We build serving equipment for caterers and visitor centres. Scraping raclette ties up a cook for hours, so we want a raclette serving station with robot arms and an electric cheese oven.

1. Volume is 750 stations a year. Making one should cost at most €25,000 without controllers.
2. It tilts the cheese until its cut face slopes at least 45°, then scrapes the melted layer onto a plate, pushing with up to 20 N. This force must be measured. A stroke and return may take 4 s.
3. The cheese is a started half wheel with a cut face of 300 by 65 mm, 100 mm deep. It melts 30 to 40 mm below the heater. An attendant loads it and moves it to and from the heat.
4. Each arm carries 3 kg, tool included, centred up to 100 mm beyond its tool face. It reaches at least 750 mm from shoulder to tool face, which follows ISO 9409-1-50-4-M6.
5. It can also grip things up to 70 mm wide with at least 60 N. Tools come off for cleaning with ordinary keys.
6. Staff teach the arms by leading them by hand. The emergency stop is of category 1. If power fails, a standing arm may sink 40 mm at most at its tool face.
7. Arms run on our controllers' 48 V, 12.5 A supply, indoors, at IP30. The oven takes 230 V and 1,000 W through an IEC C14 inlet.
8. Feet, oven and plate stand on a table of 1.4 by 1.0 m, which takes M8 bolts; cables may hang over its edge. A bare arm weighs at most 20 kg, the station 50 kg.
9. We are precision machine builders. A forming tool must repay itself within one year's output. Final assembly is by hand, and every joint must be tested before it goes into an arm.

---

**What the brief loads**

The worst pose is an arm stretched level. The load's centre is then 944 mm from the shoulder, so 3 kg gives 3 × 9.81 × 0.944 = 28 Nm. About 12 kg of moving arm at 0.43 m adds 51 Nm, an estimate. The shoulder needs 79 Nm.

At the wrist the load's lever is √(88² + 207²) = 225 mm, or 6.6 Nm. Scraping gives 20 N × 0.254 m = 5.1 Nm. The links and the scraper add about 3 Nm.

**Decisions**

1. **Two arms, working together.** One arm could tilt the cheese, latch it and change to a scraper, but two tool changes do not fit into 4 s. Two arms bolted 972 mm apart leave the oven between them and the plate in front.

2. **Seven axes each.** Six can place a tool, but then the elbow's position is fixed by the tool's, and here a hood and a second arm are in the way. The seventh lets the elbow swing aside. Links of 316 and 384 mm, with elbow offsets of 82.5, reach 326.6 + 392.8 + 138.5 = 858 mm from the shoulder to the tool face.

3. **Two sizes of joint for fourteen axes.** Axes 1 to 4 share a large cartridge and axes 5 to 7 a small one, which has wider housings on axis 5 to fit the large links. Each is complete with motor, gear, brake, sensors and board, so it is tested on the bench. Fourteen fitted joints would cost more labour and could only be tested in a finished arm.
   - Large: 1.25 Nm through a 120:1 strain wave gear gives 150 Nm before losses; at 75 % that is 113 Nm. It is rated at 87 Nm against 79 needed.
   - Small: 0.27 Nm through 100:1 gives 20 Nm in the same way. It is rated at 12 Nm against about 10.
   - Driving the shoulder directly would take 79 / 1.25 = 63 such motors.
   - At 150 and 180°/s the motors turn at 3,000 rpm.

4. **A shaft that measures torque.** Leading by hand needs torque at every joint. The gear drives the output through a 42CrMo4 tube, 22 outside and 19 inside on the large joint. At 87 Nm its shear stress is 87,000 × 11 / 10,200 = 94 MPa, enough to read with strain gauges. The crossed roller bearing takes the bending.

5. **A pin for a brake.** Friction brakes would hold without any drop, but at an estimated €50 each they add €700 a station. Instead a spring drops a 5 mm pin between the three arms of a star on the rotor. The rotor turns at most 120° before it is caught, which is 1° at a large joint and 1.2° at a small one. With axes 2, 4 and 6 all sinking, the tool face drops 15 + 9 + 3 = 27 mm. The motor stops the joint first, because the pin only holds.

6. **Cables through the middle.** A thin tube runs through each cartridge. It brings the output's angle back to the board and carries the harness, 5 mm thick up to axis 4 and 4 mm beyond. An outside cable would snag on the hood.

7. **Cast half shells that clamp the cartridges.** Milling links from solid wastes most of the block. A casting tool at an estimated €30,000, spread over 1,500 pieces a year, costs €20 each. Links 1 and 2 share their castings, and so do links 3 and 4, so 14 tools make the 19 castings of an arm. The shells are A380, 3.5 mm thick on the large links and 3 mm on the wrist. Blocks inside them enter a groove round each cartridge, and flats on its ribs stop it turning. Only the split faces, ends, seats and holes are milled. At 79 Nm the 110 mm tube sees about 2.5 MPa; stiffness and casting set the wall.

8. **A hand with one motor.** A 24-tooth pinion of module 1 drives two racks, so both fingers move equally. The motor's 1.7 Nm gives 1.7 / (2 × 0.012) = 71 N at each finger before friction. At the pads this loads each guide with 71 × 0.053 = 3.8 Nm, against 10.8 allowed. The fingers open 80 mm. Their slot leaves the case open, so the deck under them shuts off the motor and the board: it is 48 mm wide and leaves about 0.7 mm all round, where 34 mm would leave nearly 8 at each side.

9. **A scraper that feels.** A 420 stainless blade sits on an aluminium beam with a window, which leaves two legs 5 mm thick. A 20 N push bends them with about 20 × 66 / 4 = 330 Nmm each, or 3.6 MPa. That is small but readable. The amplifier takes its power from the socket beside the flange and sends by radio, so no loose lead crosses axis 7.

10. **A passive cheese holder.** A motor for tilting would duplicate the left arm. The holder turns on an axle, and the hand lifts its handle; a screw in a slot stops it at 0 and 52°. A swing arm brings the cheese under the hood, and a clamped collar on a brass spindle sets its height. A second collar sits against its underside and catches the carrier, as a single one loosened under a hot cheese could drop it on a hand. They are loosened one at a time, and lowered only when the holder is empty. With the piece in the brief, raising the collar by 53 to 63 mm gives a gap of 40 to 30 mm. At 30 mm the face still passes 4 mm under the hood's skirt. The holder and its axle are bare 304, pickled after welding, because a powder coat is proven neither near the heater nor against rind. The clinch nut for the jaw's knob is of hardened stainless steel, as it must bite into 304. All this costs more than coated steel.

11. **A sheet metal oven.** At 750 a year, laser cutting and bending need no tools that must be repaid. The 1,000 W element is held fast at its cold ends and slides in two hangers as it grows. A wall closes off the hood's end as a terminal box.

**Who makes what**

- Die cast, milled and painted: the link shells. The two hub halves are chromed.
- Turned: cartridge housings, flange rings and flanges in 6061-T6; threaded rings, backing rings and shafts in steel; brake pins in free-cutting steel.
- Milled: fingers, racks, handle and scraper beam.
- Moulded in PC-ABS: caps, covers, grip and hand case. The cartridge's end cap is PA6-GF30, with its bearing seat bored afterwards.
- Laser cut and bent: hood, oven base and carrier in DC01; holder, reflector, tray and jaw in 304.
- Bought: motors, gear sets, bearings, seals, encoder rings, gauges, magnets, finger guides, sockets, heater, cut-out, switch and inlet.

**From bench to table**

1. Build the gear housing with its seal, main bearing and output housing, then bolt in the toothed ring and the output shaft with its cup.
2. Add the motor module with its brake, the board, the sensor shaft, the output encoder ring and the end cap. Test the cartridge.
3. From the base outward, lay each cartridge in its shell, thread the harness and close the shell.
4. Fit covers, tool flanges and tools.
5. Screw the oven's base to its skids, wire the hood from below and set its column on the stub. Add swing arm, carrier and holder.
6. Bolt the arms and the oven down and teach the stroke.

For service, the shells open at their split and a cartridge comes out whole. Two set screws and a plug release the hand; four M6 screws and a plug release the scraper.

**Against the brief**

| Need | Verdict |
|---|---|
| €25,000 | Not costed; parts and labour must be priced before release. Shared cartridges, shared castings and pin brakes serve it |
| Tools repaid in a year | Not costed; each tool's saving over machining must be worked out |
| Slope 45° | Missed at melting height, where the hand's reach must be worked out; with the collar low it is 47° as taught, with the stop at 52° |
| 20 N, measured | Torque met: about 8 of 12 Nm; resolution to be tested |
| Stroke in 4 s | Missed at melting height, where the stroke must be worked out and tested; planned at 2.7 s with the collar low |
| Gap 30 to 40 mm | Met for the brief's piece with the collar raised; its 70 mm of upward travel runs out once 17 mm are scraped off, so more must be worked out |
| Loading and moving by an attendant | Jaw knob and swing arm fitted; handling a hot cheese to be tested |
| 3 kg | Not shown: 79 of 87 Nm leaves under a tenth, with an estimated arm weight. The links' masses and centres must be worked out; bearing and gear life to be tested |
| Reach 750 mm | Met: 858 mm |
| ISO 9409-1-50-4-M6 | Met: four M6 on a 50 mm circle, 31.5 mm bore |
| Grip 60 N, 70 mm | 71 N before friction, to be tested; opening met at 80 mm |
| Tools off with ordinary keys | Met |
| Leading by hand | Sensors and enabling switch fitted; feel to be tested |
| Sinking 40 mm | Met for a standing arm: 27 mm |
| Category 1 stop | Provided: motors halt, then a relay opens after 0.7 s; to be tested |
| 48 V, 12.5 A; 230 V, 1,000 W; C14 | Voltages, heater and inlet met; the arm's current in fast moves to be tested, as one large joint can draw 9 A. Two can draw 18 A, so a shared limit must be worked out |
| IP30 | Met with a tool on: IP30 must keep out a 2.5 mm rod. The vents in the elbow caps are 1.95 mm high, as 3 mm would let it in, and the hand's deck leaves 0.7 mm round it. The elbows' heat must be tested with so little air. The oven is open below; the brief asks IP30 of the arms, so it may stay open. With the tool off, a bore of at least 24 mm leads into the arm; it needs a plug, which isn't in the model yet |
| Table 1.4 × 1.0 m | Met: about 1.17 × 0.83 m; feet and skids take M8 |
| 20 kg an arm, 50 kg in all | Met by estimate: 18 and 43.7 kg |
| Joints tested first, final assembly by hand | Met: cartridges in step 2; the shells are then screwed together over them by hand |

**Weak spots**

- A loaded brake pin will not lift: 26 N of side load at 0.15 friction is 3.9 N, and the magnet pulls about 1.5 N. The motor must take the load first. Without power it can't, and someone caught under an arm stays caught. Each pin needs a release by hand through the shell, for use while a helper holds the arm; its design and cost must be worked out.
- The arms' joints have no hard stops, which would take room. The controllers must guard the travel with a safety-rated function instead, which the brief does not say they have: it reads both encoder rings of a joint, and calls the category 1 stop early enough for the joint's speed. The arms may run on no controller without it, and it must be tested on every axis.
- The tilt and the stroke are set out with the collar 53 to 63 mm below its melting height. To lower it before scraping, the attendant would have to loosen both collars under a hot cheese. So the tilt and the stroke must be taught again higher up; reach and clearance up there must be worked out.
- The receiver's lead hangs loose from the right wrist and can snag on the hood. The receiver must move off the arm, and its radio be tested from there.

**Open points**

- The model below still lacks five things: the pins' release by hand, the tilt and stroke at melting height, travel for a scraped piece, a plug for the tool face, and a receiver off the arm.
- The design is not released before it has them all, and before the controllers' guard of the travel has passed its test on every axis, for people's safety.

design.py (build123d, millimetres) builds the pieces and their assembly, and ends with product, the parts list, where each made piece names the folder of its shop programs. Its other words: bodies: what moves as one, the first standing still; joins: how the copies of a body hold; joints: a tree, each at 0 in the pose drawn; stops: copies that meet at the end of a range; couples: gears, screws, belts and cables; cables: drawn only; order: each copy with the way it comes from, and how far; show: about six seconds of the product at work; stands: false if it is held, hung or bolted down; mounted: what a wall, door or bench holds; yearly: how many are made in a year; spec: the ratings, loads, sizes and flows of such a product; drives: what moves each axis; tools: tool points with their payload. Part 1 of 5:

FILE: design.py
"""Raclette serving station: two seven-axis arms, one with a hand and one with a scraper, and a half-wheel oven between them."""

import math
from bisect import bisect
from dataclasses import dataclass
from functools import cache
from itertools import accumulate

from build123d import *


# ---------------------------------------------------------------- the arm's axes
SHOULDER_HEIGHT, UPPER_ARM, FOREARM, ELBOW_OFFSET, WRIST_OFFSET, FLANGE_FACE = 333, 316, 384, 82.5, 88, 107
# each axis from the one before: across, along, twist
AXES = ((0, SHOULDER_HEIGHT, 0), (0, 0, -90), (0, UPPER_ARM, 90), (ELBOW_OFFSET, 0, 90), (-ELBOW_OFFSET, FOREARM, -90), (0, 0, 90), (WRIST_OFFSET, 0, 90))
AXIS_NAMES = ("base", "shoulder", "upper arm", "elbow", "forearm", "wrist", "flange")
TRAVEL = ((-166, 166), (-101, 101), (-166, 166), (-176, -4), (-166, 166), (-1, 215), (-166, 166))
SHOULDER_TUBE = 193  # from the shoulder to the seams of axes 1 and 3
ELBOW_TUBE = UPPER_ARM - SHOULDER_TUBE  # from the elbow to the seams of axes 3 and 5
WRIST_TUBE = 51  # from the wrist to the seam of axis 7
BASE_HEIGHT = SHOULDER_HEIGHT - SHOULDER_TUBE
LINK_R, WRIST_R = 55, 42.5
SEAM = 0.5  # each link ends this far short of its joint's middle

# ---------------------------------------------------------------- fits and stock
PRESS, SLIP, BOND, RETAINED = 0.02, 0.04, 0.06, 0.025  # on the diameter; a ball bearing's H7 seat takes retaining compound
SQUEEZE = 0.08  # a link's halves on a cartridge
CLAMP_GAP = 0.2  # under a flange ring, so that its screws draw it onto the bearing at every tolerance
CORD, GLAND = 1.5, (2, 1.15)  # of the O-rings; width and depth of their grooves
CLOCKING_PIN = (2, 6)  # pressed into one piece; the other's hole is drilled 0.1 larger
LEAD_IN, SUNK_HEAD = 0.4, 4.3
STOCK = 0.8  # on the split faces of the die castings
DRAFT = 0.012  # slope of the castings' ribs and end faces
PITCH = {2: 0.4, 2.5: 0.45, 3: 0.5, 4: 0.7, 5: 0.8, 6: 1, 8: 1.25, 10: 1.5, 12: 1, 16: 1, 24: 1.5}
CLEAR = {2: 2.4, 2.5: 2.9, 3: 3.4, 4: 4.5, 5: 5.5, 6: 6.6, 8: 9}
HEAD = {2: 3.8, 2.5: 4.5, 3: 5.5, 4: 7, 5: 8.5, 6: 10, 8: 13}  # ISO 4762
CONE_TIP = 0.25  # of a set screw's diameter
X, Y, Z = Vector(1, 0, 0), Vector(0, 1, 0), Vector(0, 0, 1)
UP = (Align.CENTER, Align.CENTER, Align.MIN)
DOWN = (Align.CENTER, Align.CENTER, Align.MAX)


@dataclass(frozen=True)
class Groove:
    """The ring groove on each half of a cartridge, and the link's tube that clamps it. Radii, and distances from the seam."""
    floor: float
    rib: float
    start: float
    end: float
    rib_width: float
    room: float  # for the ribs, in the link
    flat: float  # the ribs have two flats, which key the cartridge in the link
    screw: float
    screw_at: float
    tube: float
    wall: float


WIDE = Groove(floor=46.5, rib=50, start=11, end=23, rib_width=3, room=50.6, flat=47, screw=4, screw_at=50.5, tube=LINK_R, wall=3.5)
NARROW = Groove(floor=36.5, rib=38.7, start=8, end=16, rib_width=2, room=39.8, flat=37, screw=3, screw_at=39.5, tube=WRIST_R, wall=3)
FLANK_CUT, FLANK_CUTTER = 5, 25  # width and diameter of the cutter that finishes a block's flanks


@dataclass(frozen=True)
class Drive:
    """One size of joint cartridge. Diameters, and heights from the seam toward the motor"""
    name: str
    ratio: int
    gear_size: int
    motor_torque: float
    main: tuple  # crossed roller bearing: bore, outside, width
    main_z: float
    wall_d: float  # of the gear housing, inside the flange ring
    flare_z: float
    nose_d: float  # of the flange ring
    ring_z: float
    ring_pcd: float
    bolt_z: float
    screw: float
    neck_z: float
    spline_d: float
    spline_z: float
    spline_bolts: tuple  # pitch circle and count
    gear_top: float
    cup_d: float
    cup_z: float
    hub_d: float
    hub_t: float
    cup_pcd: float
    cup_screw: float
    seal: tuple  # on the output shaft: bore, outside, width
    bore: float
    tube_wall: float
    tube_bearing: tuple  # number, bore, outside, width
    flange_t: float
    far_z: float
    far_d: float
    far_pcd: float
    far_screw: float
    far_pilot: float
    floor_t: float
    top: float
    spigot_d: float
    motor_pcd: float
    stator: tuple  # outside, bore, stack
    stack_z: float
    bearing: tuple  # number, bore, outside, width; sealed on both sides
    front_z: float
    rear_z: float
    star_z: float
    star_t: float
    pin_r: float
    rim_d: float
    cover_screw: float
    encoder_d: float
    pole: float  # width of the encoder rings' poles
    board_d: float
    lengths: tuple  # of the screws in the cup, the far flange, the motor's flange and the toothed ring
    grams: tuple  # stator, rotor, toothed ring, cup, generator, main bearing

    generator_z = property(lambda c: c.gear_top - 1 - 0.4 * c.gear_size)
    torsion_d = property(lambda c: c.bore + 3)
    tube_d = property(lambda c: c.bore - 1)
    tube_bore = property(lambda c: c.tube_d - 2 * c.tube_wall)
    tube_seal = property(lambda c: (c.tube_d, c.end_d, 3))
    seal_z = property(lambda c: c.cup_z - 1 - c.seal[2])
    gauge_z = property(lambda c: (c.cup_z - NEAR_FLANGE + c.far_z + c.flange_t) / 2)
    sensor_pcd = property(lambda c: c.far_pilot - 5.5)
    race_d = property(lambda c: (c.main[0] + c.main[1]) / 2)
    rotor_bore = property(lambda c: c.bearing[1] + 2)
    end_d = property(lambda c: c.bearing[1] - 1)
    gland_z = property(lambda c: c.top - 3)
    cover_z = property(lambda c: c.star_z + c.star_t + 2.5)
    cover_pcd = property(lambda c: (c.rim_d + c.stator[0]) / 2)
    board_z = property(lambda c: c.cover_z + COVER_T + SPACER)
    encoder_z = property(lambda c: c.board_z + BOARD_T + ENCODER_GAP)
    lead_z = property(lambda c: c.stack_z + c.stator[2] + COIL / 2)
    cap_z = property(lambda c: c.board_z + BOARD_T + END_CAP)
    socket_r = property(lambda c: c.board_d / 2 - 5)


LARGE = Drive("Large", ratio=120, gear_size=25, motor_torque=1.25, main=(60, 76, 8), main_z=-24, wall_d=73, flare_z=-2.4, nose_d=79, ring_z=-8, ring_pcd=86, bolt_z=-38, screw=3, neck_z=-39,
              spline_d=85, spline_z=7, spline_bolts=(75, 16), gear_top=17, cup_d=63.5, cup_z=-18, hub_d=45, hub_t=3, cup_pcd=35, cup_screw=4, seal=(45, 52, 4), bore=19, tube_wall=1,
              tube_bearing=(6704, 20, 27, 4), flange_t=5, far_z=-64, far_d=45, far_pcd=37, far_screw=4, far_pilot=30, floor_t=4, top=32, spigot_d=85, motor_pcd=92,
              stator=(69, 42, 18), stack_z=30, bearing=(6805, 25, 37, 7), front_z=19, rear_z=56.5, star_z=52.5, star_t=2, pin_r=28, rim_d=79, cover_screw=2.5,
              encoder_d=34, pole=1.5, board_d=84, lengths=(10, 8, 8, 16), grams=(280, 65, 185, 75, 160, 80))
SMALL = Drive("Small", ratio=100, gear_size=14, motor_torque=0.27, main=(50, 61, 5), main_z=-9.5, wall_d=57, flare_z=3, nose_d=61, ring_z=-6, ring_pcd=67, bolt_z=-18, screw=2.5, neck_z=-20.5,
              spline_d=50, spline_z=2, spline_bolts=(44, 6), gear_top=8, cup_d=36, cup_z=-11.5, hub_d=26, hub_t=2, cup_pcd=21, cup_screw=2, seal=(35, 42, 4), bore=11, tube_wall=0.5,
              tube_bearing=(6701, 12, 18, 4), flange_t=3.5, far_z=-29, far_d=33, far_pcd=28, far_screw=2.5, far_pilot=22.5, floor_t=3, top=18, spigot_d=56, motor_pcd=67,
              stator=(50, 30, 8), stack_z=20, bearing=(6802, 15, 24, 5), front_z=10.5, rear_z=38.5, star_z=33, star_t=1.5, pin_r=21.5, rim_d=61, cover_screw=2,
              encoder_d=29, pole=1.28, board_d=68, lengths=(6, 6, 8, 10), grams=(70, 20, 40, 16, 25, 32))
BOLTS, MOTOR_SCREWS, COVER_SCREWS, SENSOR_SCREWS = 12, 6, 4, 3
RING_T, NEAR_FLANGE, SPIGOT, COIL, COVER_T, COVER_SPIGOT, SPACER, BOARD_T, END_CAP, SENSOR_FLANGE = 5, 5.5, 5.5, 3, 4, 1.5, 11, 1.6, 13, 2
SPACERS, SPANNER_NOTCH, LEAD_SLEEVE, LEAD_NOTCH, BEARING_FLOAT = 3, (4, 2.5), (4.7, 6, 4.8), (6, 3.5), 0.2
ENCODER_T, ENCODER_GAP, ENCODER_DISC, ENCODER_HUB, ENCODER_JOURNAL, SEAT_STOCK = 3.5, 1.5, 1.6, 5.2, 5.5, 0.6
HUB_SCREW, HUB_SCREW_ANGLE, ZERO_HOLE = 4, 240, 1.2  # the output ring's set screw, and the hole in the sensor shaft that takes its point
RING_PIN_ANGLE, MOTOR_PIN_ANGLE, COVER_PIN_ANGLE, LEAD_ANGLE = 90, 60, 180, 112
MOTOR_ANGLE, IN_ANGLE, OUT_ANGLE, GAUGE_ANGLE, KEYS_ANGLE, TOOL_ANGLE, BRAKE_ANGLE = 90, 30, -30, 150, 210, 270, -56  # of the sockets on a joint board
PIN_D, PLUNGER, PIN_STROKE, PIN_SPRING, MAGNET_D, MAGNET_SUNK, MAGNET_LENGTH = 5, (6, 10), 3, (3, 0.2, 8), 12, 2, 26  # the spring: outside, wire, length


# ---------------------------------------------------------------- features that many pieces share
class Drilled(BasePartObject):
    """A hole from each location down."""

    def __init__(self, d, depth):
        super().__init__(Solid.make_cylinder(d / 2, depth, Plane((0, 0, -depth))), mode=Mode.SUBTRACT)


class Tapped(BasePartObject):
    """A blind thread from each location down, with its tap drill's hole below."""

    def __init__(self, d, depth):
        holes = (Solid.make_cylinder(size / 2, deep, Plane((0, 0, -deep))) for size, deep in ((d, depth), (d - PITCH[d], depth + 2 * PITCH[d])))
        super().__init__(Solid.fuse(*holes), mode=Mode.SUBTRACT)


def section(*corners, edge=LEAD_IN):
    """The half section of a round piece from (radius, height) corners, with a lead-in on each square outer edge."""
    points, turn = [], math.copysign(1, sum(a[0] * b[1] - a[1] * b[0] for a, b in zip(corners, corners[1:] + corners[:1])))
    for before, at, after in zip(corners[-1:] + corners[:-1], corners, corners[1:] + corners[:1]):
        here, back, on = Vector(*at), Vector(*before) - Vector(*at), Vector(*after) - Vector(*at)
        sharp = edge and at[0] > 0 and turn * on.normalized().cross(back.normalized()).Z > 0.95 and min(back.length, on.length) > 2.2 * edge
        points += [here + way.normalized() * edge for way in (back, on)] if sharp else [here]
    return Face(Wire.make_polygon([(p.X, 0, p.Y) for p in points]))


def ring(inside, outside, bottom, top, edge=0.3):
    """A plain ring between two diameters."""
    with BuildPart() as part:
        revolve(section((inside / 2, bottom), (outside / 2, bottom), (outside / 2, top), (inside / 2, top), edge=edge), Axis.Z)
    return part.part


def circle_of(d, count, z=0, start=None):
    """Places on a pitch circle; the first lies half a step from the x axis."""
    return [Rot(0, 0, (180 / count if start is None else start) + k * 360 / count) * Pos(d / 2, 0, z) for k in range(count)]


def on_circle(d, angle, z):
    return circle_of(d, 1, z, angle)[0]


def rounded(length, width, corner, plane):
    """A rounded rectangle on a plane, as a section for a loft."""
    with BuildSketch(plane) as sketch:
        RectangleRounded(length, width, corner)
    return sketch.sketch.face()


FLIP = Rot(180, 0, 0)


# ---------------------------------------------------------------- sculpted skins
# A link's skin is a loft through half sections of a few plain bodies that are blended into each other.
# A body is a function that gives a point's distance from its surface. The split face is z = 0.
LEAN = 2  # the widest line lies this far under the split face, which gives the draft


def rod(a, ra, b, rb, high=1):
    """A tapered rod with ball ends from a to b in the split face; high stretches it along z."""
    length = math.dist(a, b)
    ux, uy, slope = (b[0] - a[0]) / length, (b[1] - a[1]) / length, (rb - ra) / length

    def distance(x, y, z):
        along, off = (x - a[0]) * ux + (y - a[1]) * uy, math.hypot((y - a[1]) * ux - (x - a[0]) * uy, z / high)
        t = min(max(along + off * slope / math.sqrt(1 - slope * slope), 0), length)
        return math.hypot(along - t, off) - ra - slope * t
    return distance


def ended(body, plane, edge):
    """The body up to a plane (x, y, z of its normal, distance), with a rounded edge."""
    nx, ny, nz, far = plane
    size = math.hypot(nx, ny, nz)

    def distance(x, y, z):
        a, b = body(x, y, z) + edge, (nx * x + ny * y + nz * z) / size - far + edge
        return math.hypot(max(a, 0), max(b, 0)) + min(max(a, b), 0) - edge
    return distance


def blended(first, second, width):
    """Two bodies with a fillet between them; its width is a number or depends on the place."""
    def distance(x, y, z):
        a, b, k = first(x, y, z), second(x, y, z), width(x, y) if callable(width) else width
        return min(a, b) - max(k - abs(a - b), 0) ** 3 / (6 * k * k)
    return distance


def joined(first, second):
    return lambda x, y, z: min(first(x, y, z), second(x, y, z))


def ramp(value, start, end):
    t = min(max((value - start) / (end - start), 0), 1)
    return t * t * (3 - 2 * t)


def half_section(body, a, b, count):
    """Evenly spaced points of the body's outline over the line a to b, each with its normal."""
    mid, way = (Vector(*a) + Vector(*b)) / 2, (Vector(*b) - Vector(*a)).normalized()

    def hit(turn):
        dx, dy, dz, near, far = way.X * math.cos(turn), way.Y * math.cos(turn), math.sin(turn), 0, 4
        x, y = mid.X, mid.Y
        while body(x + far * dx, y + far * dy, far * dz) < 0:
            near, far = far, far + 4
        for _ in range(14):
            t = (near + far) / 2
            near, far = (t, far) if body(x + t * dx, y + t * dy, t * dz) < 0 else (near, t)
        return x + near * dx, y + near * dy, near * dz
    fine = [hit(math.pi * k / 48) for k in range(49)]
    run = [0, *accumulate(math.dist(p, q) for p, q in zip(fine, fine[1:]))]
    points = []
    for s in (run[-1] * k / (count - 1) for k in range(count)):
        i = min(bisect(run, s) - 1, 47)
        x, y, z = hit(math.pi * (i + (s - run[i]) / (run[i + 1] - run[i])) / 48)
        normal = Vector(body(x + 0.5, y, z) - body(x - 0.5, y, z), body(x, y + 0.5, z) - body(x, y - 0.5, z), body(x, y, z + 0.5) - body(x, y, abs(z - 0.5)))
        points.append((Vector(x, y, z), normal.normalized()))
    return points


@cache
def sections(body, rows, between=4, count=27):
    """Half sections at the rows (x, y of one edge, x, y of the other) and on smooth curves between them."""
    rows = [[2 * p - q for p, q in zip(*rows[:2])], *rows, [2 * q - p for p, q in zip(*rows[-2:])]]
    lines = [[b + t * (c - a) / 2 + t * t * (a - 2.5 * b + 2 * c - d / 2) + t ** 3 * (1.5 * (b - c) + (d - a) / 2) for a, b, c, d in zip(*rows[k:k + 4])]
             for k in range(len(rows) - 3) for t in (i / between for i in range(between))] + [rows[-2]]
    return [half_section(body, line[:2], line[2:], count) for line in lines]


@cache
def skin(body, rows, inset=0, radius=LINK_R):
    """The half body as a solid, inset by a wall. Its first and last sections are flat, and it reaches LEAN under the split face."""
    grid = [[p - n * inset for p, n in section] for section in sections(body, rows)]
    for end, row in ((0, rows[0]), (-1, rows[-1])):
        plane = Plane((*row[:2], 0), z_dir=(row[3] - row[1], row[0] - row[2], 0))
        grid[end] = [p.project_to_plane(plane) for p in grid[end]]
    grid = [[Vector(p.X, p.Y, (p.Z * (1 + LEAN / radius) if 0 < k < len(line) - 1 else 0) - LEAN) for k, p in enumerate(line)] for line in grid]
    arcs = [Edge.make_spline(line, parameters=list(range(len(line)))) for line in grid]
    return Solid.make_loft([Wire([arc, Edge.make_line(arc @ 1, arc @ 0)]) for arc in arcs])


# ---------------------------------------------------------------- the joint cartridge: z = 0 at the seam, the motor toward +z
def groove_corners(g, side):
    """The two ribs and the groove between them, going away from the seam."""
    steps = ((g.rib, g.start - g.rib_width), (g.rib, g.start), (g.floor, g.start), (g.floor, g.end), (g.rib, g.end), (g.rib, g.end + g.rib_width))
    return [(r, side * z) for r, z in steps]


def key_flats(g):
    return [Solid.make_box(10, 60, 80, Plane((x, -30, -40))) for x in (g.flat, -g.flat - 10)]


def far_flange(c, z):
    """The places of the ten screws and the two dowels that join the output shaft to its housing."""
    places = circle_of(c.far_pcd, BOLTS, z)
    return [at for k, at in enumerate(places) if k % (BOLTS // 2)], places[::BOLTS // 2]


def bolt_seat(c, g):
    """Of the heads of the flange ring's screws."""
    return min(c.bolt_z, -g.end - g.rib_width)


def make_gear_housing(c, g):
    neck, thread, wall, shoulder = (c.main[0] + PRESS) / 2, c.main[0] / 2 - 1, c.wall_d / 2, c.race_d / 2 - 0.5
    under, rim, pocket, seal, floor = c.main_z - c.main[2], g.end + g.rib_width, c.cup_d / 2 + 1.25, c.seal[1] / 2, c.seal_z + c.seal[2]
    eaves = [(c.spline_d / 2 - 1.5, c.flare_z)] if c.spline_d > c.wall_d else []
    crown = [(c.motor_pcd / 2 + 4, rim), (c.motor_pcd / 2 + 4, c.top)] if rim > c.top else [(g.rib, c.top)] * (c.top > rim)
    step = [((d + SLIP) / 2, c.top - SPIGOT - 0.5) for d in (c.spigot_d, c.spline_d)] if c.spigot_d > c.spline_d else []
    if pocket > seal:  # the shaft seal goes in through the cup's pocket, or else from the neck
        bore = [(pocket, floor + 1.5), (pocket - 1.5, floor), (seal, floor), (seal, c.seal_z), (c.seal[0] / 2 + 1, c.seal_z), (c.seal[0] / 2 + 1, c.neck_z)]
    else:
        bore = [(pocket, floor), (seal, floor), (seal, c.neck_z)]
    with BuildPart() as part:
        revolve(section((thread, c.neck_z), (thread, under - 1.5), (thread - 0.8, under - 1.5), (thread - 0.8, under + 0.5), (neck, under + 0.5), (neck, c.main_z),
                        (shoulder, c.main_z), (shoulder, c.main_z + 1.5), (wall, c.main_z + 1.5 + wall - shoulder), (wall, c.flare_z), *eaves, (g.floor, g.start - g.rib_width),
                        *groove_corners(g, 1), *crown, ((c.spigot_d + SLIP) / 2, c.top), *step, ((c.spline_d + SLIP) / 2, c.spline_z), (pocket, c.spline_z), *bore), Axis.Z)
        add(key_flats(g), mode=Mode.SUBTRACT)
        with Locations(*circle_of(c.motor_pcd, MOTOR_SCREWS, c.top)):
            Tapped(c.screw, 6.5)
        with Locations(on_circle(c.motor_pcd, MOTOR_PIN_ANGLE, c.top)):
            Drilled(CLOCKING_PIN[0] + 0.1, 4)
        with Locations(*circle_of(*c.spline_bolts, c.spline_z)):
            Tapped(c.screw, c.lengths[3] - c.gear_top + c.spline_z + 1)
    return part.part


def make_output_housing(c, g):
    seat, under, rim, heads, foot = (c.main[1] + SLIP) / 2, c.main_z - c.main[2], -g.end - g.rib_width, bolt_seat(c, g), c.far_z - c.floor_t
    inside, outside, nose, knee = c.race_d / 2 + 1.2, (c.ring_pcd - HEAD[c.screw]) / 2 - 0.3, c.far_d / 2 + 1.8, min(c.neck_z - 3, heads - 4)
    crown = [(g.floor, c.ring_z), (g.floor, g.rib_width - g.start)] if c.ring_z > g.rib_width - g.start else []
    skirt = [(g.floor - 0.5, rim), (g.floor - 0.5, heads)] if heads < rim else []
    step = [((d + SLIP) / 2, c.main_z - 0.5) for d in (c.main[1], c.nose_d)] if c.nose_d > c.main[1] else []
    screws, dowels = far_flange(c, c.far_z)
    with BuildPart() as part:
        revolve(section(((c.nose_d + SLIP) / 2, c.ring_z), *crown, *groove_corners(g, -1), *skirt, (outside, heads), (outside, knee), (nose + 3.5, min(c.far_z + 3, knee - 1)), (nose + 3.5, foot),
                        ((c.far_pilot + SLIP) / 2, foot), ((c.far_pilot + SLIP) / 2, c.far_z), (nose, c.far_z), (nose, c.far_z + c.flange_t), (inside, c.neck_z - 1.5), (inside, under), (seat, under), *step), Axis.Z)
        add(key_flats(g), mode=Mode.SUBTRACT)
        with Locations(*circle_of(c.ring_pcd, BOLTS, c.ring_z)):
            Drilled(CLEAR[c.screw], c.ring_z - heads)
        with Locations(on_circle(c.ring_pcd, RING_PIN_ANGLE, c.ring_z)):
            Drilled(CLOCKING_PIN[0] + 0.1, 4)
        with Locations(*screws):
            Drilled(CLEAR[c.far_screw], c.floor_t)
        with Locations(*dowels):
            Drilled(c.far_screw + SLIP / 2, c.floor_t)
    return part.part


def make_flange_ring(c):
    """Clamps the main bearing's outer ring, and stands clear of the output housing's face."""
    top, under, outside, bore, lip = c.ring_z + RING_T, c.ring_z + CLAMP_GAP, c.ring_pcd / 2 + c.screw + 0.5, c.wall_d / 2 + 0.6, c.race_d / 2 + 1
    with BuildPart() as part:
        revolve(section((lip, c.main_z), (c.nose_d / 2, c.main_z), (c.nose_d / 2, under), (outside, under), (outside, top), (bore, top), (bore, c.main_z + 2 + bore - lip), (lip, c.main_z + 2), edge=0.3), Axis.Z)
        with Locations(*circle_of(c.ring_pcd, BOLTS, top)):
            Drilled(c.screw, RING_T)
        with Locations(on_circle(c.ring_pcd, RING_PIN_ANGLE, top)):
            Drilled(CLOCKING_PIN[0] - PRESS, RING_T)
    return part.part


def make_threaded_ring(c):
    """Clamps the main bearing's inner ring; its thread has a pitch of 1, and a hook spanner takes its slots."""
    top, thread, outside = c.main_z - c.main[2], c.main[0] / 2 - 1, c.race_d / 2 - 0.3
    with BuildPart() as part:
        revolve(section((thread, c.neck_z), (outside, c.neck_z), (outside, top), (thread, top)), Axis.Z)
        with Locations(*(at * FLIP for at in circle_of(2 * outside, 4, c.neck_z))):
            Drilled(*SPANNER_NOTCH)
    return part.part


def make_output_shaft(c):
    """Its thin tube twists under load and is the torque sensor's spring. The shaft seal runs on its near flange, so the gauges lie dry."""
    near, far, waist, end, gland = c.cup_z - NEAR_FLANGE, c.far_z + c.flange_t, c.torsion_d / 2, c.far_z - 2, c.tube_d / 2 + GLAND[1]
    screws, dowels = far_flange(c, far)
    with BuildPart() as part:
        revolve(section((c.bore / 2, end + GLAND[0]), (gland, end + GLAND[0]), (gland, end), (c.far_pilot / 2, end), (c.far_pilot / 2, c.far_z), (c.far_d / 2, c.far_z), (c.far_d / 2, far), (waist, far),
                        (waist, near), (c.seal[0] / 2, near), (c.seal[0] / 2, c.cup_z), (waist, c.cup_z), (waist, c.cup_z + 2 * c.hub_t - 0.5), (c.bore / 2, c.cup_z + 2 * c.hub_t - 0.5)), Axis.Z)
        with Locations(*circle_of(c.cup_pcd, BOLTS, c.cup_z)):
            Drilled(c.cup_screw, NEAR_FLANGE)
        with Locations(*screws):
            Drilled(c.far_screw, c.flange_t)
        with Locations(*dowels):
            Drilled(c.far_screw - PRESS, c.flange_t)
        with Locations(*circle_of(c.sensor_pcd, SENSOR_SCREWS, far)):
            Drilled(2, c.flange_t + 2)
        with Locations((c.sensor_pcd / 2, 0, far)):  # for the gauges' lead
            Drilled(1.8, c.flange_t + 2)
    return part.part


def make_backing_ring(c):
    bore, outside, low, high = (c.torsion_d + SLIP) / 2, c.hub_d / 2, c.cup_z + c.hub_t, c.cup_z + 2 * c.hub_t
    with BuildPart() as part:
        revolve(section((bore + 0.3, low), (outside - 0.3, low), (outside, low + 0.3), (outside, high), (bore, high), (bore, low + 0.3), edge=0), Axis.Z)
        with Locations(*circle_of(c.cup_pcd, BOLTS, high)):
            Drilled(CLEAR[c.cup_screw], c.hub_t)
    return part.part


def make_sensor_flange(c):
    top = c.far_z - 2
    with BuildPart() as part:
        revolve(section(((c.tube_d + BOND) / 2, top - SENSOR_FLANGE - 2), (c.tube_d / 2 + 1.2, top - SENSOR_FLANGE - 2), (c.tube_d / 2 + 1.2, top - SENSOR_FLANGE),
                        (c.far_pilot / 2 - 0.1, top - SENSOR_FLANGE), (c.far_pilot / 2 - 0.1, top), ((c.tube_d + BOND) / 2, top), edge=0.3), Axis.Z)
        with Locations(*circle_of(c.sensor_pcd, SENSOR_SCREWS, top), (c.sensor_pcd / 2, 0, top)):
            Drilled(CLEAR[2], SENSOR_FLANGE)
    return part.part


def sensor_shaft_ends(c):
    return c.far_z - SENSOR_FLANGE - 4, c.encoder_z + ENCODER_JOURNAL + c.tube_bearing[3]


def make_sensor_shaft(c):
    """Brings the output's angle back to the board, and is the harness's way through the joint."""
    with BuildPart() as part:
        add(ring(c.tube_bore, c.tube_d, *sensor_shaft_ends(c), edge=0))
        with Locations(Pos(0, 0, c.encoder_z) * hub_screw(c)):
            Drilled(ZERO_HOLE, HUB_SCREW + 2)
    return part.part


def make_motor_housing(c):
    bore, spigot, wall, flange, outside = (c.stator[0] + BOND) / 2, c.spigot_d / 2, c.stator[0] / 2 + 2.8, c.top + c.screw, c.motor_pcd / 2 + c.screw + 0.3
    seat, web, rim, heads, skirt = (c.bearing[2] + RETAINED) / 2, c.stack_z - COIL - 1, c.cover_z - 7.5, c.gear_top + c.screw + 0.5, min(c.spline_d / 2 - 0.5, wall)
    gland = [(spigot - deep, c.gland_z + way * GLAND[0] / 2) for deep, way in ((0, -1), (GLAND[1], -1), (GLAND[1], 1), (0, 1))]
    with BuildPart() as part:
        revolve(section((seat - 1.5, c.front_z - 2), (seat + 4, c.front_z - 2), (seat + 4, heads), (skirt, heads), (skirt, c.top - SPIGOT), (spigot, c.top - SPIGOT), *gland, (spigot, c.top),
                        (outside, c.top), (outside, flange), (wall, flange), (wall, rim - 1), (c.rim_d / 2, rim), (c.rim_d / 2, c.cover_z),
                        (bore, c.cover_z), (bore, c.stack_z), (bore - 1, c.stack_z), (bore - 1, web), (seat, web), (seat, c.front_z), (seat - 1.5, c.front_z), edge=0.3), Axis.Z)
        with Locations(*circle_of(c.motor_pcd, MOTOR_SCREWS, flange)):
            Drilled(CLEAR[c.screw], c.screw)
        with Locations(on_circle(c.motor_pcd, MOTOR_PIN_ANGLE, flange)):
            Drilled(CLOCKING_PIN[0] - PRESS, c.screw)
        with Locations(*circle_of(c.cover_pcd, COVER_SCREWS, c.cover_z)):
            Tapped(c.cover_screw, 5)
        with Locations(on_circle(c.cover_pcd, COVER_PIN_ANGLE, c.cover_z)):
            Drilled(CLOCKING_PIN[0] + 0.1, 3)
        with Locations(Rot(0, 0, LEAD_ANGLE) * Pos(c.rim_d / 2, 0, c.lead_z) * Rot(0, 90, 0)):  # for the motor's lead
            Drilled(LEAD_SLEEVE[1], c.rim_d / 2 - bore + 1)
    return part.part


def make_motor_cover(c):
    """Its bearing finds its own depth before the retaining compound sets."""
    seat, top, under, boss = (c.bearing[2] + RETAINED) / 2, c.cover_z + COVER_T, c.cover_z - COVER_SPIGOT, c.rear_z + c.bearing[3] + BEARING_FLOAT
    with BuildPart() as part:
        revolve(section((seat, under), (c.stator[0] / 2, under), (c.stator[0] / 2, c.cover_z), (c.rim_d / 2, c.cover_z), (c.rim_d / 2, top), (seat + 2, top), (seat + 2, boss + 1.5),
                        (seat - 1.5, boss + 1.5), (seat - 1.5, boss), (seat, boss)), Axis.Z)
        with Locations(*circle_of(c.cover_pcd, COVER_SCREWS, top)):
            Drilled(CLEAR[c.cover_screw], top - under)
        with Locations(on_circle(c.cover_pcd, COVER_PIN_ANGLE, top)):
            Drilled(CLOCKING_PIN[0] - PRESS, COVER_T)
        with Locations(*circle_of(2 * c.pin_r, SPACERS, top)):
            Drilled(3, top - under)
        with Locations((c.pin_r, 0, top)):
            Drilled(MAGNET_D, MAGNET_SUNK)
            Drilled(PIN_D, top - under)
    return part.part


def make_motor_shaft(c):
    journal, end, seat, collar = (c.bearing[1] + PRESS / 2) / 2, (c.end_d + PRESS) / 2, c.rotor_bore / 2, c.front_z + c.bearing[3]
    shoulder, top = (c.board_z - ENCODER_GAP - less for less in (ENCODER_T, ENCODER_DISC + 0.1))
    with BuildPart() as part:
        revolve(section((c.bore / 2, c.generator_z), (end, c.generator_z), (end, c.gear_top - 1), (journal, c.gear_top - 1), (journal, collar), (seat + 0.8, collar),
                        (seat + 0.8, c.stack_z), (seat, c.stack_z), (seat, c.rear_z), (journal, c.rear_z), (journal, shoulder), (c.end_d / 2, shoulder), (c.end_d / 2, top), (c.bore / 2, top), edge=0.2), Axis.Z)
    return part.part


def make_star_sleeve(c):
    bore, bottom = (c.rotor_bore + BOND) / 2, c.stack_z + c.stator[2]
    with BuildPart() as part:
        revolve(section((bore, bottom), (bore + 4, bottom), (bore + 4, c.star_z), (c.rotor_bore / 2 + 1.5, c.star_z), (c.rotor_bore / 2 + 1.5, c.star_z + c.star_t + 1), (bore, c.star_z + c.star_t + 1), edge=0.3), Axis.Z)
    return part.part


def make_brake_star(c):
    """Three arms, 40 degrees wide. It only holds: the motor stops the joint first, and then the pin falls and comes to lie in the hollow of a flank."""
    tip, hub, off_flank = c.pin_r + PIN_D / 2, c.rotor_bore / 2 + 5, math.degrees((PIN_D / 2 - 0.5) / c.pin_r)
    with BuildPart() as part:
        with BuildSketch():
            Circle(tip)
            with PolarLocations(0, 3):
                Polygon((0, 0), *((2 * tip * math.cos(math.radians(a)), 2 * tip * math.sin(math.radians(a))) for a in (-40, 0, 40)), align=None, mode=Mode.SUBTRACT)
            Circle(hub)
            with PolarLocations(c.pin_r, 3, 40 - off_flank):
                Circle(PIN_D / 2, mode=Mode.SUBTRACT)
            with PolarLocations(c.pin_r, 3, 80 + off_flank):
                Circle(PIN_D / 2, mode=Mode.SUBTRACT)
            Circle(c.rotor_bore / 2 + 1.6, mode=Mode.SUBTRACT)
        extrude(amount=c.star_t)
    return part.part


def make_brake_pin():
    """Stands on its tip. Its thick end is the magnet's plunger, and the magnet's bore is its second guide."""
    shank = COVER_T + COVER_SPIGOT - MAGNET_SUNK + PIN_STROKE
    with BuildPart() as part:
        revolve(section((0, 0), ((PIN_D - SLIP) / 2, 0), ((PIN_D - SLIP) / 2, shank), (PLUNGER[0] / 2, shank), (PLUNGER[0] / 2, shank + PLUNGER[1]), (0, shank + PLUNGER[1]), edge=0.3), Axis.Z)
    return part.part


def make_pin_spring():
    """Presses with 0.3 N when the pin is down and 0.5 N when it is up."""
    outside, wire, length = PIN_SPRING
    return ring(outside - 2 * wire, outside, 0, length, edge=0)


def make_joint_board(c):
    with BuildPart() as part:
        with BuildSketch():
            Circle(c.board_d / 2)
            Circle(c.tube_d / 2 + 1, mode=Mode.SUBTRACT)
            with Locations((c.pin_r, 0)):
                Circle(MAGNET_D / 2 + 0.5, mode=Mode.SUBTRACT)
            with PolarLocations(c.pin_r, SPACERS, 180 / SPACERS):
                Circle(2.7 / 2, mode=Mode.SUBTRACT)
            with Locations(on_circle(c.board_d, LEAD_ANGLE, 0)):  # the motor's lead comes up through it
                RectangleRounded(2 * LEAD_NOTCH[1], LEAD_NOTCH[0], 1.5, mode=Mode.SUBTRACT)
        extrude(amount=BOARD_T)
    return part.part


@cache
def end_cap_floor(c):
    return c.cap_z - sensor_shaft_ends(c)[1] - 2 * BEARING_FLOAT


def end_cap_forms(c):
    """Holds the bearing of the output's encoder ring and keeps the harness off the sensor shaft's edge. Drawn with its legs up."""
    legs, (_, _, outside, width), floor = circle_of(2 * c.pin_r, SPACERS), c.tube_bearing, end_cap_floor(c)
    with BuildPart() as outer:
        Cone(c.pin_r + 4, c.pin_r + 3.9, 2, align=UP)
        with Locations(*legs):
            Cone(3.1, 2.9, END_CAP, align=UP)
        Cone(outside / 2 + 2.1, outside / 2 + 2, floor + width, align=UP)
        with Locations((0, 0, floor)):
            Cone((outside - SEAT_STOCK) / 2, (outside - SEAT_STOCK) / 2 + DRAFT * width, width, align=UP, mode=Mode.SUBTRACT)
        with Locations((c.pin_r + 1, 0, 0)):
            Cylinder(MAGNET_D / 2 + 2, 3, align=UP, mode=Mode.SUBTRACT)
    with BuildPart() as room:
        with Locations(*(leg * Pos(0, 0, -1) for leg in legs)):
            Cone(1.55, 1.4, END_CAP + 2, align=UP)
        with Locations((0, 0, -1)):
            Cone(c.tube_bore / 2 + 1.5, c.tube_bore / 2 - 0.9, 4, align=UP)
    return outer.part, room.part


def make_end_cap(c):
    """The bearing's seat is bored after moulding."""
    _, _, outside, width = c.tube_bearing
    with BuildPart() as part:
        add(moulding(*end_cap_forms(c)))
        with Locations((0, 0, end_cap_floor(c) + width)):
            Drilled(outside + RETAINED, width)
    return part.part


# bought parts of the cartridge
def make_stator(c):
    outside, bore, stack = c.stator
    with BuildPart() as part:
        add(ring(bore, outside, c.stack_z, c.stack_z + stack))
        add(ring(bore + 2, outside - 3, c.stack_z - COIL, c.stack_z + stack + COIL, edge=0.8))
    return part.part


def make_rotor(c):
    return ring(c.rotor_bore + BOND, c.stator[1] - 1, c.stack_z, c.stack_z + c.stator[2])


def make_toothed_ring(c):
    with BuildPart() as part:
        add(ring(c.cup_d + 0.3, c.spline_d, c.spline_z, c.gear_top, edge=LEAD_IN))
        with Locations(*circle_of(*c.spline_bolts, c.gear_top)):
            Drilled(CLEAR[c.screw], c.gear_top - c.spline_z)
    return part.part


def make_flex_cup(c):
    wall, hub, pilot = c.cup_d / 2 - 0.7, c.cup_z + c.hub_t, (c.torsion_d + SLIP) / 2
    with BuildPart() as part:
        revolve(section((pilot, c.cup_z), (c.hub_d / 2, c.cup_z), (c.hub_d / 2, c.cup_z + 1), (c.cup_d / 2, c.cup_z + 1), (c.cup_d / 2, c.gear_top - 0.5), (wall, c.gear_top - 0.5),
                        (wall, c.cup_z + 1.7), (c.hub_d / 2, c.cup_z + 1.7), (c.hub_d / 2, hub), (pilot, hub), edge=0.3), Axis.Z)
        with Locations(*circle_of(c.cup_pcd, BOLTS, hub)):
            Drilled(CLEAR[c.cup_screw], c.hub_t)
    return part.part


def make_wave_generator(c):
    """Its hub reaches past the motor shaft's end, and takes the seal that runs on the sensor shaft."""
    with BuildPart() as part:
        revolve(section((c.end_d / 2, c.generator_z - 3.5), (c.end_d / 2 + 3, c.generator_z - 3.5), (c.end_d / 2 + 3, c.generator_z), (c.cup_d / 2 - 0.85, c.generator_z),
                        (c.cup_d / 2 - 0.85, c.gear_top - 1), (c.end_d / 2, c.gear_top - 1), edge=0.3), Axis.Z)
    return part.part


def make_shaft_seal(bore, outside, width):
    """Its open side is up, and its lip is drawn as it stands free."""
    lip, case = bore / 2, (outside + BOND) / 2
    with BuildPart() as part:
        revolve(section((lip + 0.4, 0), (case, 0), (case, width), (case - 0.6, width), (case - 0.6, 1), (lip + 0.9, 1), (lip + 0.5, width - 0.3), (lip - 0.15, width - 0.7), edge=0), Axis.Z)
    return part.part


def make_main_inner(c):
    return ring(c.main[0], c.race_d - 0.1, c.main_z - c.main[2], c.main_z)


def make_main_outer(c):
    return ring(c.race_d, c.main[1], c.main_z - c.main[2], c.main_z)


def make_bearing_inner(number, bore, outside, width):
    return ring(bore, bore + 0.32 * (outside - bore), 0, width, edge=min(0.3, 0.05 * (outside - bore)))


def make_bearing_outer(number, bore, outside, width):
    return ring(bore + 0.32 * (outside - bore) + 0.1, outside, 0, width, edge=min(0.3, 0.05 * (outside - bore)))


# Each encoder ring has a track of 32 pole pairs and one of 31 on a steel back, which together give the absolute angle.
# Their field dies away within two pole widths, so neither reaches the other ring's sensor.
def make_motor_ring(c):
    bore, lip = (c.end_d + BOND) / 2, ENCODER_T - ENCODER_DISC
    with BuildPart() as part:
        revolve(section((bore, 0), (c.encoder_d / 2, 0), (c.encoder_d / 2, ENCODER_T), (c.bore / 2, ENCODER_T), (c.bore / 2, lip), (bore, lip), edge=0.2), Axis.Z)
    return part.part


def hub_screw(c):
    """The outer end of the set screw in the output's encoder ring."""
    return Pos(c.tube_d / 2 + HUB_SCREW - (ZERO_HOLE - CONE_TIP * 2) / 2, 0, (ENCODER_DISC + ENCODER_HUB) / 2) * Rot(0, 90, 0)


def make_output_ring(c):
    """Its hub runs in the end cap's bearing and so carries the sensor shaft's end. It comes off with the cap, and its set screw finds the joint's zero again."""
    bore, hub, journal, top = (c.tube_d + SLIP) / 2, c.tube_d / 2 + HUB_SCREW, (c.tube_bearing[1] + PRESS / 2) / 2, ENCODER_JOURNAL + c.tube_bearing[3]
    with BuildPart() as part:
        revolve(section((bore, 0), (c.encoder_d / 2, 0), (c.encoder_d / 2, ENCODER_DISC), (hub, ENCODER_DISC), (hub, ENCODER_HUB), (journal + 0.8, ENCODER_HUB), (journal + 0.8, ENCODER_JOURNAL),
                        (journal, ENCODER_JOURNAL), (journal, top), (bore, top), edge=0.2), Axis.Z)
        with Locations(hub_screw(c) * Pos(0, 0, 1)):
            Drilled(2, HUB_SCREW + 1.5)
    return part.part


def make_cable_bush(c):
    """In the sensor shaft's far end, which is z = 0."""
    bore, fit = c.tube_bore / 2 - 0.5, (c.tube_bore - BOND) / 2
    with BuildPart() as part:
        revolve(section((bore + 0.5, -0.8), (c.tube_d / 2, -0.8), (c.tube_d / 2, 0), (fit, 0), (fit, 5), (bore, 5), (bore, 0), edge=0), Axis.Z)
    return part.part


def make_lead_sleeve():
    return ring(LEAD_SLEEVE[0], LEAD_SLEEVE[1] - BOND, 0, LEAD_SLEEVE[2], edge=0)


def make_gauge(c):
    """A foil with a full bridge of strain gauges, on a third of the output shaft's tube."""
    middle = c.gauge_z
    with BuildPart() as part:
        revolve(section((c.torsion_d / 2, middle - 3), (c.torsion_d / 2 + 0.4, middle - 3), (c.torsion_d / 2 + 0.4, middle + 3), (c.torsion_d / 2, middle + 3), edge=0).rotate(Axis.Z, -60), Axis.Z, 120)
    return part.part


def make_brake_magnet():
    """It gets 48 V for 0.1 s, and then pulls with about 1.5 N across the whole stroke; a fifth of that voltage holds the pin."""
    with BuildPart() as part:
        Cylinder((MAGNET_D - BOND) / 2, MAGNET_LENGTH, align=UP)
        Cylinder(PLUNGER[0] / 2 + 0.05, PIN_STROKE + PLUNGER[1], align=UP, mode=Mode.SUBTRACT)
        Cylinder(PIN_SPRING[0] / 2 + 0.2, PIN_STROKE + PLUNGER[1] + PIN_SPRING[2], align=UP, mode=Mode.SUBTRACT)
    return part.part


def make_spacer_rod():
    with BuildPart() as part:
        Cylinder(2.5, SPACER, align=UP)
        Cylinder((3 + PRESS) / 2, COVER_T, align=DOWN)
        with Locations((0, 0, SPACER)):
            Drilled(2.5, 7)
    return part.part


# ---------------------------------------------------------------- half shells
# A half shell is die-cast open side down, as an outer form less a room, and then milled on its split face and seats.
# A seat is a plane across a joint's axis: z points into the link and y into the half shell.
SCREW_SEAT = 6  # of a shell screw's head over the split face


@dataclass(frozen=True, eq=False)
class HalfShell:
    body: object
    rows: tuple
    size: Groove  # gives its wall and its screws
    seats: tuple  # (seat, groove) where it clamps a cartridge
    screws: tuple = ()  # x, y of the screws between the seats
    flats: tuple = ()  # (seat, wall) of its other milled ends; without a wall they are open


def seat_at(origin, inward, height=(0, 0, 1)):
    return Plane(origin, x_dir=Vector(height).cross(Vector(inward)), z_dir=inward)


def slab(seat, near, far, half_width, slopes=(-DRAFT, DRAFT)):
    """What lies between two distances from a seat, each face with its draft."""
    corners = [(-4, near - 4 * slopes[0]), (90, near + 90 * slopes[0]), (90, far + 90 * slopes[1]), (-4, far - 4 * slopes[1])]
    return Solid.extrude(Face(Wire.make_polygon([seat.from_local_coords((-half_width, y, z)) for y, z in corners])), seat.x_dir * 2 * half_width)


def arch(seat, radius, near, far):
    """A round opening along a seat's axis, with draft at the split face."""
    oval = Wire(Edge.make_ellipse(radius, radius + LEAN, Plane(seat.from_local_coords((0, -LEAN, near)), seat.x_dir, seat.z_dir)))
    return Solid.extrude(Face(oval), seat.z_dir * (far - near))


def cast_blocks(seat, g):
    """The blocks that enter the groove, with stock, and the two keys that take its screws."""
    start, end = g.start - 0.4, g.end + 0.4
    ribs = [(start, start + 3.2), (end - 3.2, end)] if g is WIDE else [(start, end)]
    blocks = [slab(seat, near, far, g.tube + 1) - arch(seat, g.floor - 0.4, 0, 40) for near, far in ribs]
    for way in (1, -1):
        lean = Solid.extrude(Face(Wire.make_polygon([seat.from_local_coords((way * x, y, 0)) for x, y in ((g.floor - 0.5, -4), (g.floor - 1.1, 40), (g.tube + 1, 40), (g.tube + 1, -4))])), seat.z_dir * 40)
        blocks.append(lean & slab(seat, g.start - 1.5, g.end + 1.5, g.tube + 2))
    return Part() + blocks


def seat_cut(seat, g):
    """What the mill takes from a seat: its mouth, its bore, which is a little tight, and the room for the cartridge's ribs."""
    with BuildPart() as cut:
        with Locations((0, 0, SEAM)):
            Cylinder(g.tube + 3, 4, align=DOWN)
        Cylinder(g.floor - SQUEEZE / 2, g.end + FLANK_CUT, align=UP)
        with BuildSketch(Plane.XY.offset(g.start - FLANK_CUT + SLIP / 2), Plane.XY.offset(g.end - SLIP / 2)) as flank:
            Circle(g.room)
            Rectangle(2 * g.flat + 0.1, 2 * g.tube, mode=Mode.INTERSECT)
            fillet([v for v in flank.vertices() if abs(v.Y) > 1], FLANK_CUTTER / 2)
        extrude(amount=FLANK_CUT)
    return seat * cut.part


def shell_screws(shell):
    """Each screw's place, the way to the rim beside it, and its size."""
    places = [(seat.from_local_coords((way * g.screw_at, 0, (g.start + g.end) / 2)), seat.x_dir * way, g.screw) for seat, g in shell.seats for way in (1, -1)]
    for x, y in shell.screws:
        outward = Vector(shell.body(x + 1, y, 0) - shell.body(x - 1, y, 0), shell.body(x, y + 1, 0) - shell.body(x, y - 1, 0))
        places.append((Vector(x, y), outward.normalized(), shell.size.screw))
    return places


def notch(at, outward, width, bottom):
    """An upright slot with draft from a screw's place out through the rim."""
    with BuildPart() as slot:
        for z in (bottom, 80):
            with BuildSketch(Plane(at + outward * 5 + Vector(0, 0, z), x_dir=outward, z_dir=(0, 0, 1))):
                SlotCenterToCenter(10, width + 2 * DRAFT * (z - bottom))
        loft(ruled=True)
    return slot.part


@cache
def shell_forms(shell, heads):
    """The outer form and the room of the half that takes the screws' heads, or their threads."""
    size, screws = shell.size, shell_screws(shell)
    ends = [(seat, 0, g.tube + 5, SEAM) for seat, g in shell.seats] + [(seat, wall, 300, 0) for seat, wall in shell.flats]
    with BuildPart() as outer:
        add(skin(shell.body, shell.rows, 0, size.tube))
        split(bisect_by=Plane.XY.offset(-STOCK))
        add([slab(seat, -9 if half < 300 else -60, face - 1.3, half, (0, DRAFT)) for seat, _, half, face in ends], mode=Mode.SUBTRACT)
        if heads:
            add([notch(at, outward, HEAD[d] + 0.6, SCREW_SEAT) for at, outward, d in screws], mode=Mode.SUBTRACT)
    with BuildPart() as room:
        add(skin(shell.body, shell.rows, size.wall, size.tube))
        walls = [slab(seat, -9 if half < 300 else -60, wall or face - 3.4, half, (0, DRAFT if wall else 2 * DRAFT)) for seat, wall, half, face in ends]
        bosses = [notch(at, outward, HEAD[d] + 4 if heads else d + 2.8, -4) for at, outward, d in screws[2 * len(shell.seats):]]
        add([*walls, *bosses, *(cast_blocks(seat, g) for seat, g in shell.seats)], mode=Mode.SUBTRACT)
        cores = [Solid.make_cone(0.4 * d, 0.4 * d - 0.015 * deep, deep + 2, Plane(at - Vector(0, 0, 2))) for at, _, d in screws for deep in [SCREW_SEAT - 1 if heads else 2.8 * d]]
        add(cores)
    return outer.part, room.part


def moulding(outer, *rooms):
    with BuildPart() as part:
        add(outer)
        for room in rooms:
            add(room, mode=Mode.SUBTRACT)
    return part.part


def milled_shell(shell, heads, *forms):
    """The casting with its split face, ends, seats and screw holes."""
    with BuildPart() as part:
        add(moulding(*(forms or shell_forms(shell, heads))))
        split(bisect_by=Plane.XY)
        holes = [screw_hole(Pos(at) * FLIP, d, heads) for at, _, d in shell_screws(shell)]
        add([*(seat_cut(seat, g) for seat, g in shell.seats), *(slab(seat, -5, 0, 300, (0, 0)) for seat, _ in shell.flats), *holes], mode=Mode.SUBTRACT)
    return part.part


def screw_hole(place, d, heads):
    with BuildPart() as hole:
        Cylinder((CLEAR[d] if heads else d) / 2, SCREW_SEAT if heads else SHELL_SCREW[d] - SCREW_SEAT + 1.5 * PITCH[d], align=DOWN)
        if not heads:
            Cylinder((d - PITCH[d]) / 2, SHELL_SCREW[d] - SCREW_SEAT + 3.5 * PITCH[d], align=DOWN)
    return place * hole.part


SHELL_SCREW = {4: 12, 3: 10}  # lengths


def turned_over(shape):
    """The half that lies under the split face."""
    return shape.mirror(Plane.XY)


# ---------------------------------------------------------------- base: x up, y to the front
FOOT_T, FOOT_FRONT, FOOT_BACK, FOOT_WIDTH = 8, 72, 154, 190
FOOT_BOLTS = ((-42, 83), (-141, 42))  # to each side, for M8
FOOT_SCREWS = ((56, 16), (32, 48), (-20, 58), (-80, 56), (-122, 16))  # in each half of the base
PANEL_Z, BASE_FLANGE = 68, 5
LIGHT_AT, LIGHT_SIZE = (44, -1), (58, 8)
SOCKETS = {1: ((32, -26, 16),), -1: ((30, -26, 16), (56, -26, 12), (33, -60, 24))}  # height, place and thread in each panel
SOCKET_NAMES = {(16, 1): "Stop socket", (16, -1): "Network socket", (12, -1): "Enabling socket", (24, -1): "Arm socket"}


def bell(x, y, z):
    return math.hypot(y, z) - LINK_R - 15 * max((128 - x) / 120, 0) ** 1.7


def tail_plan(x, y, z):
    corner = 18 + 30 * ramp(y, -30, -90)
    a, b = abs(y + 55) - 80 + corner + 0.1 * x + 0.04 * z, z - 73 + corner
    return math.hypot(max(a, 0), max(b, 0)) + min(max(a, b), 0) - corner


def tail(x, y, z):
    return ended(tail_plan, (1, -0.45, 0, 103 - z * z / 330), 13)(x, y, z)


BASE = HalfShell(blended(bell, tail, lambda x, y: 2 + 20 * ramp(x, 125, 85)),
                 ((3, 70, 3, -135), (24, 66, 26, -133), (44, 63, 44, -128), (60, 61, 60, -116), (74, 59, 75, -88), (88, 57, 90, -66), (104, 56, 109, -58), (124, 55, 125, -55), (145, 55, 145, -55)),
                 WIDE, ((seat_at((BASE_HEIGHT, 0, 0), (-1, 0, 0)), WIDE),), ((24, 62), (26, -128), (66, -93)), ((seat_at((FOOT_T, 0, 0), (1, 0, 0)), 0),))


@cache
def base_forms(heads):
    outer, room = shell_forms(BASE, heads)
    bottom = BASE.flats[0][0]
    with BuildPart() as skin_side:
        add(outer)
        split(bisect_by=Plane.XY.offset(PANEL_Z), keep=Keep.BOTTOM)
    with BuildPart() as opening:
        with BuildSketch(Plane.YZ) as hole:
            Polygon((52, -4), (49, 14), (22, 50), (-86, 50), (-114, 14), (-116, -4), align=None)
            fillet([v for v in hole.vertices() if v.Y > 0], 12)
        extrude(amount=20)
    with BuildPart() as inside:
        add(room)
        split(bisect_by=Plane.XY.offset(PANEL_Z - WIDE.wall - 0.5), keep=Keep.BOTTOM)
        add(slab(bottom, -8, BASE_FLANGE, 300) - opening.part, mode=Mode.SUBTRACT)
        with BuildSketch(Plane((*LIGHT_AT, PANEL_Z - 12))):  # the light's window
            SlotOverall(LIGHT_SIZE[0] + 0.6, LIGHT_SIZE[1] + 0.6)
        extrude(amount=12, taper=1)
    return skin_side.part, inside.part


def base_half(side):
    with BuildPart() as part:
        add(milled_shell(BASE, side > 0, *base_forms(side > 0)))
        with Locations(*(Plane((FOOT_T, y, z), z_dir=(-1, 0, 0)).location for y, z in FOOT_SCREWS)):
            Drilled(4, BASE_FLANGE + 1.5)
        for x, y, d in SOCKETS[side]:
            with Locations((x, y, PANEL_Z)):
                Drilled(d, 6)
    return part.part


def make_base_left():
    return base_half(1)


def make_base_right():
    return turned_over(base_half(-1))


# ---------------------------------------------------------------- links 1 and 2: the tube along -x, the shoulder's barrel along +y
SHOULDER_DOME = 129
SHOULDER = HalfShell(
    blended(blended(ended(rod((-260, 0), LINK_R, (0, 0), LINK_R), (1, -0.42, 0, -77), 22), rod((-118, 18), 31, (-30, 66), 33, 1.36), lambda x, y: 2 + 28 * ramp(x, -170, -100)),
            joined(rod((0, -60), LINK_R, (0, 28), LINK_R), rod((0, 28), LINK_R, (0, SHOULDER_DOME - 47), 47)), lambda x, y: 2 + 38 * ramp(y, 0, 60)),
    ((-198, -55, -198, 55), (-162, -55, -162, 55), (-130, -55, -132, 56), (-108, -46, -108, 59), (-92, -22, -86, 68), (-79, -2, -58, 90), (-68, 8, -18, 124), (-62, 8, 25, 122), (-58, 6, 48, 80),
     (-55, 2, 55, 38), (-55, -4, 55, -4)),
    WIDE, ((seat_at((-SHOULDER_TUBE, 0, 0), (1, 0, 0)), WIDE), (seat_at((0, 0, 0), (0, 1, 0)), WIDE)), ((-80, 70), (-90, -9), (22, 118)))


def make_shoulder_front():
    return milled_shell(SHOULDER, True)


def make_shoulder_back():
    return turned_over(milled_shell(SHOULDER, False))


# ---------------------------------------------------------------- links 3 and 4: the tube along -x, the elbow's barrel along +z
# The main shell holds half of the tube and half of the barrel; a lid closes the one and a saddle the other.
ELBOW_BARREL, ELBOW_CAP, ELBOW_DISC, CAP_SCREW_AT = 74, 37, 66, 47.5


def post(plan, top, edge):
    """An upright barrel over a plan, with draft."""
    return ended(lambda x, y, z: plan(x, y, 0) + DRAFT * z, (0, 0, 1, top), edge)

def elbow_body(high, top, edge):
    tube = joined(rod((-200, -ELBOW_OFFSET), LINK_R, (-92, -ELBOW_OFFSET), LINK_R), rod((-92, -ELBOW_OFFSET), LINK_R, (-59, -ELBOW_OFFSET - 1), 48))
    neck = blended(tube, rod((-66, -62), 29, (-20, -14), 35, high), lambda x, y: 2 + 26 * ramp(x, -115, -70))
    return blended(neck, post(lambda x, y, z: math.hypot(x, y) - LINK_R, top, edge), lambda x, y: 1 + 30 * ramp(x, 0, -36) * ramp(y, 25, -15))


ELBOW_ROWS = ((-128, -27, -128, -138), (-106, -27, -106, -138), (-88, -25, -80, -138), (-76, -20, -46, -130), (-67, -12, -17, -106), (-60, -2, -11, -78), (-55, 11, -9, -62), (-47, 28, -6, -56),
              (-33, 44, -3, -55), (-15, 53, 0, -55), (4, 55, 4, -55))
ELBOW_SEAT = ((seat_at((-ELBOW_TUBE, -ELBOW_OFFSET, 0), (1, 0, 0)), WIDE),)
ELBOW_SCREWS = ((-30, -116),)
ELBOW = HalfShell(elbow_body(1.85, ELBOW_BARREL + 34, 30), ELBOW_ROWS, WIDE, ELBOW_SEAT, ELBOW_SCREWS)
ELBOW_LID = HalfShell(elbow_body(0.75, 18, 14), ELBOW_ROWS, WIDE, ELBOW_SEAT, ELBOW_SCREWS)


def saddle_shell(g, length, screws):
    """The free half of a barrel, along +x."""
    return HalfShell(lambda x, y, z: math.hypot(y, z) - g.tube + DRAFT * x, tuple((x, -g.tube, x, g.tube) for x in (-5, length / 2, length + 5)), g,
                     ((seat_at((0, 0, 0), (1, 0, 0)), g),), screws, ((seat_at((length, 0, 0), (-1, 0, 0)), 0),))


@dataclass(frozen=True, eq=False)
class Barrel:
    """A barrel that stands on a shell's split face."""
    saddle: HalfShell
    toward: tuple  # the way from the main shell to the saddle
    length: float
    cap_screw_at: float
    window: tuple  # for the harness: aside, up, diameter
    fills: tuple  # cones in the sharp corners beside it: x, y, lower and upper radius

    def half(self, side):
        """Where the saddle lies (1), or the same room in the main shell (-1)."""
        return Plane((0, 0, 0), x_dir=(0, 0, 1), z_dir=Vector(self.toward) * side).location


ELBOW_JOINT = Barrel(saddle_shell(WIDE, ELBOW_BARREL, ((60, 49.5), (60, -49.5))), (1, 0, 0), ELBOW_BARREL, CAP_SCREW_AT, (-37, 42, 14), ((-55, 3, 7, 20),))


@cache
def saddle_forms(barrel, heads):
    outer, room = shell_forms(barrel.saddle, heads)
    with BuildPart() as inside:
        add(room)
        for z, grow in ((barrel.cap_screw_at - 3.5, 0), (60, 0.6)):  # the tongue that takes the cap's screw
            with BuildSketch(Plane((barrel.length + 2, 0, z))):
                RectangleRounded(16 + grow, 6.2 + grow, 1)
        loft(ruled=True, mode=Mode.SUBTRACT)
    return outer, inside.part


def cap_thread(barrel):
    return Plane((barrel.length, 0, barrel.cap_screw_at), z_dir=(1, 0, 0)).location


def saddle(barrel):
    with BuildPart() as part:
        add(milled_shell(barrel.saddle, True, *saddle_forms(barrel, True)))
        with Locations(cap_thread(barrel)):
            Drilled(3, 7)
    return part.part


@cache
def main_forms(shell, barrel):
    """Outer form, room, and the room of the half barrel, which a slide forms."""
    outer, room = shell_forms(shell, False)
    with BuildPart() as skin_side:
        add(outer)
        split(bisect_by=Plane.XY.offset(barrel.length), keep=Keep.BOTTOM)
        split(bisect_by=Plane(Vector(barrel.toward) * STOCK, z_dir=barrel.toward), keep=Keep.BOTTOM)
    with BuildPart() as inside:
        add(room)
        split(bisect_by=Plane.XY.offset(barrel.length - shell.size.wall), keep=Keep.BOTTOM)
        with Locations((0, 0, -4)):
            Cone(shell.size.tube - 1, shell.size.tube, 90, align=UP, mode=Mode.SUBTRACT)
        for x, y, *radii in barrel.fills:
            with Locations((x, y, -4)):
                Cone(*radii, barrel.length + 8, align=UP, mode=Mode.SUBTRACT)
    return skin_side.part, inside.part, barrel.half(-1) * saddle_forms(barrel, False)[1]


def main_shell(shell, barrel):
    half, (seat, g), (aside, up, d) = barrel.half(-1), barrel.saddle.seats[0], barrel.window
    with BuildPart() as part:
        add(milled_shell(shell, False, *main_forms(shell, barrel)))
        split(bisect_by=Plane((0, 0, 0), z_dir=barrel.toward), keep=Keep.BOTTOM)
        add(half * seat_cut(seat, g), mode=Mode.SUBTRACT)
        add([half * screw_hole(Pos(at) * FLIP, size, False) for at, _, size in shell_screws(barrel.saddle)], mode=Mode.SUBTRACT)
        with Locations(half * cap_thread(barrel)):
            Drilled(3, 7)
        with Locations(half * Pos(up, aside, 0) * FLIP):
            Drilled(d, math.sqrt(g.tube ** 2 - (abs(aside) - d / 2) ** 2) + 1)
    return part.part


@cache
def lid_forms(shell, flare):
    """A lid stands clear of the next link's barrel."""
    outer, room = shell_forms(shell, True)
    clear = shell.size.tube + 2
    cones = (Solid.make_cone(clear + wall, clear + wall + flare, 64, Plane((0, 0, -4))) for wall in (0, shell.size.wall - 0.5))
    tips = slab(seat_at((0, -2, 0), (0, 1, 0)), 0, 20, 200)
    return tuple(moulding(form, cone, tips) for form, cone in zip((outer, room), cones))


def make_elbow_shell():
    return main_shell(ELBOW, ELBOW_JOINT)


def make_elbow_lid():
    return turned_over(milled_shell(ELBOW_LID, True, *lid_forms(ELBOW_LID, 1)))


def make_elbow_saddle():
    return saddle(ELBOW_JOINT)


# ---------------------------------------------------------------- link 5: the tube along -x, the wrist's barrel along +y
FOREARM_TUBE, FOREARM_BACK, BACK_WALL, WRIST_RING = FOREARM - ELBOW_TUBE, 88, 5, 15
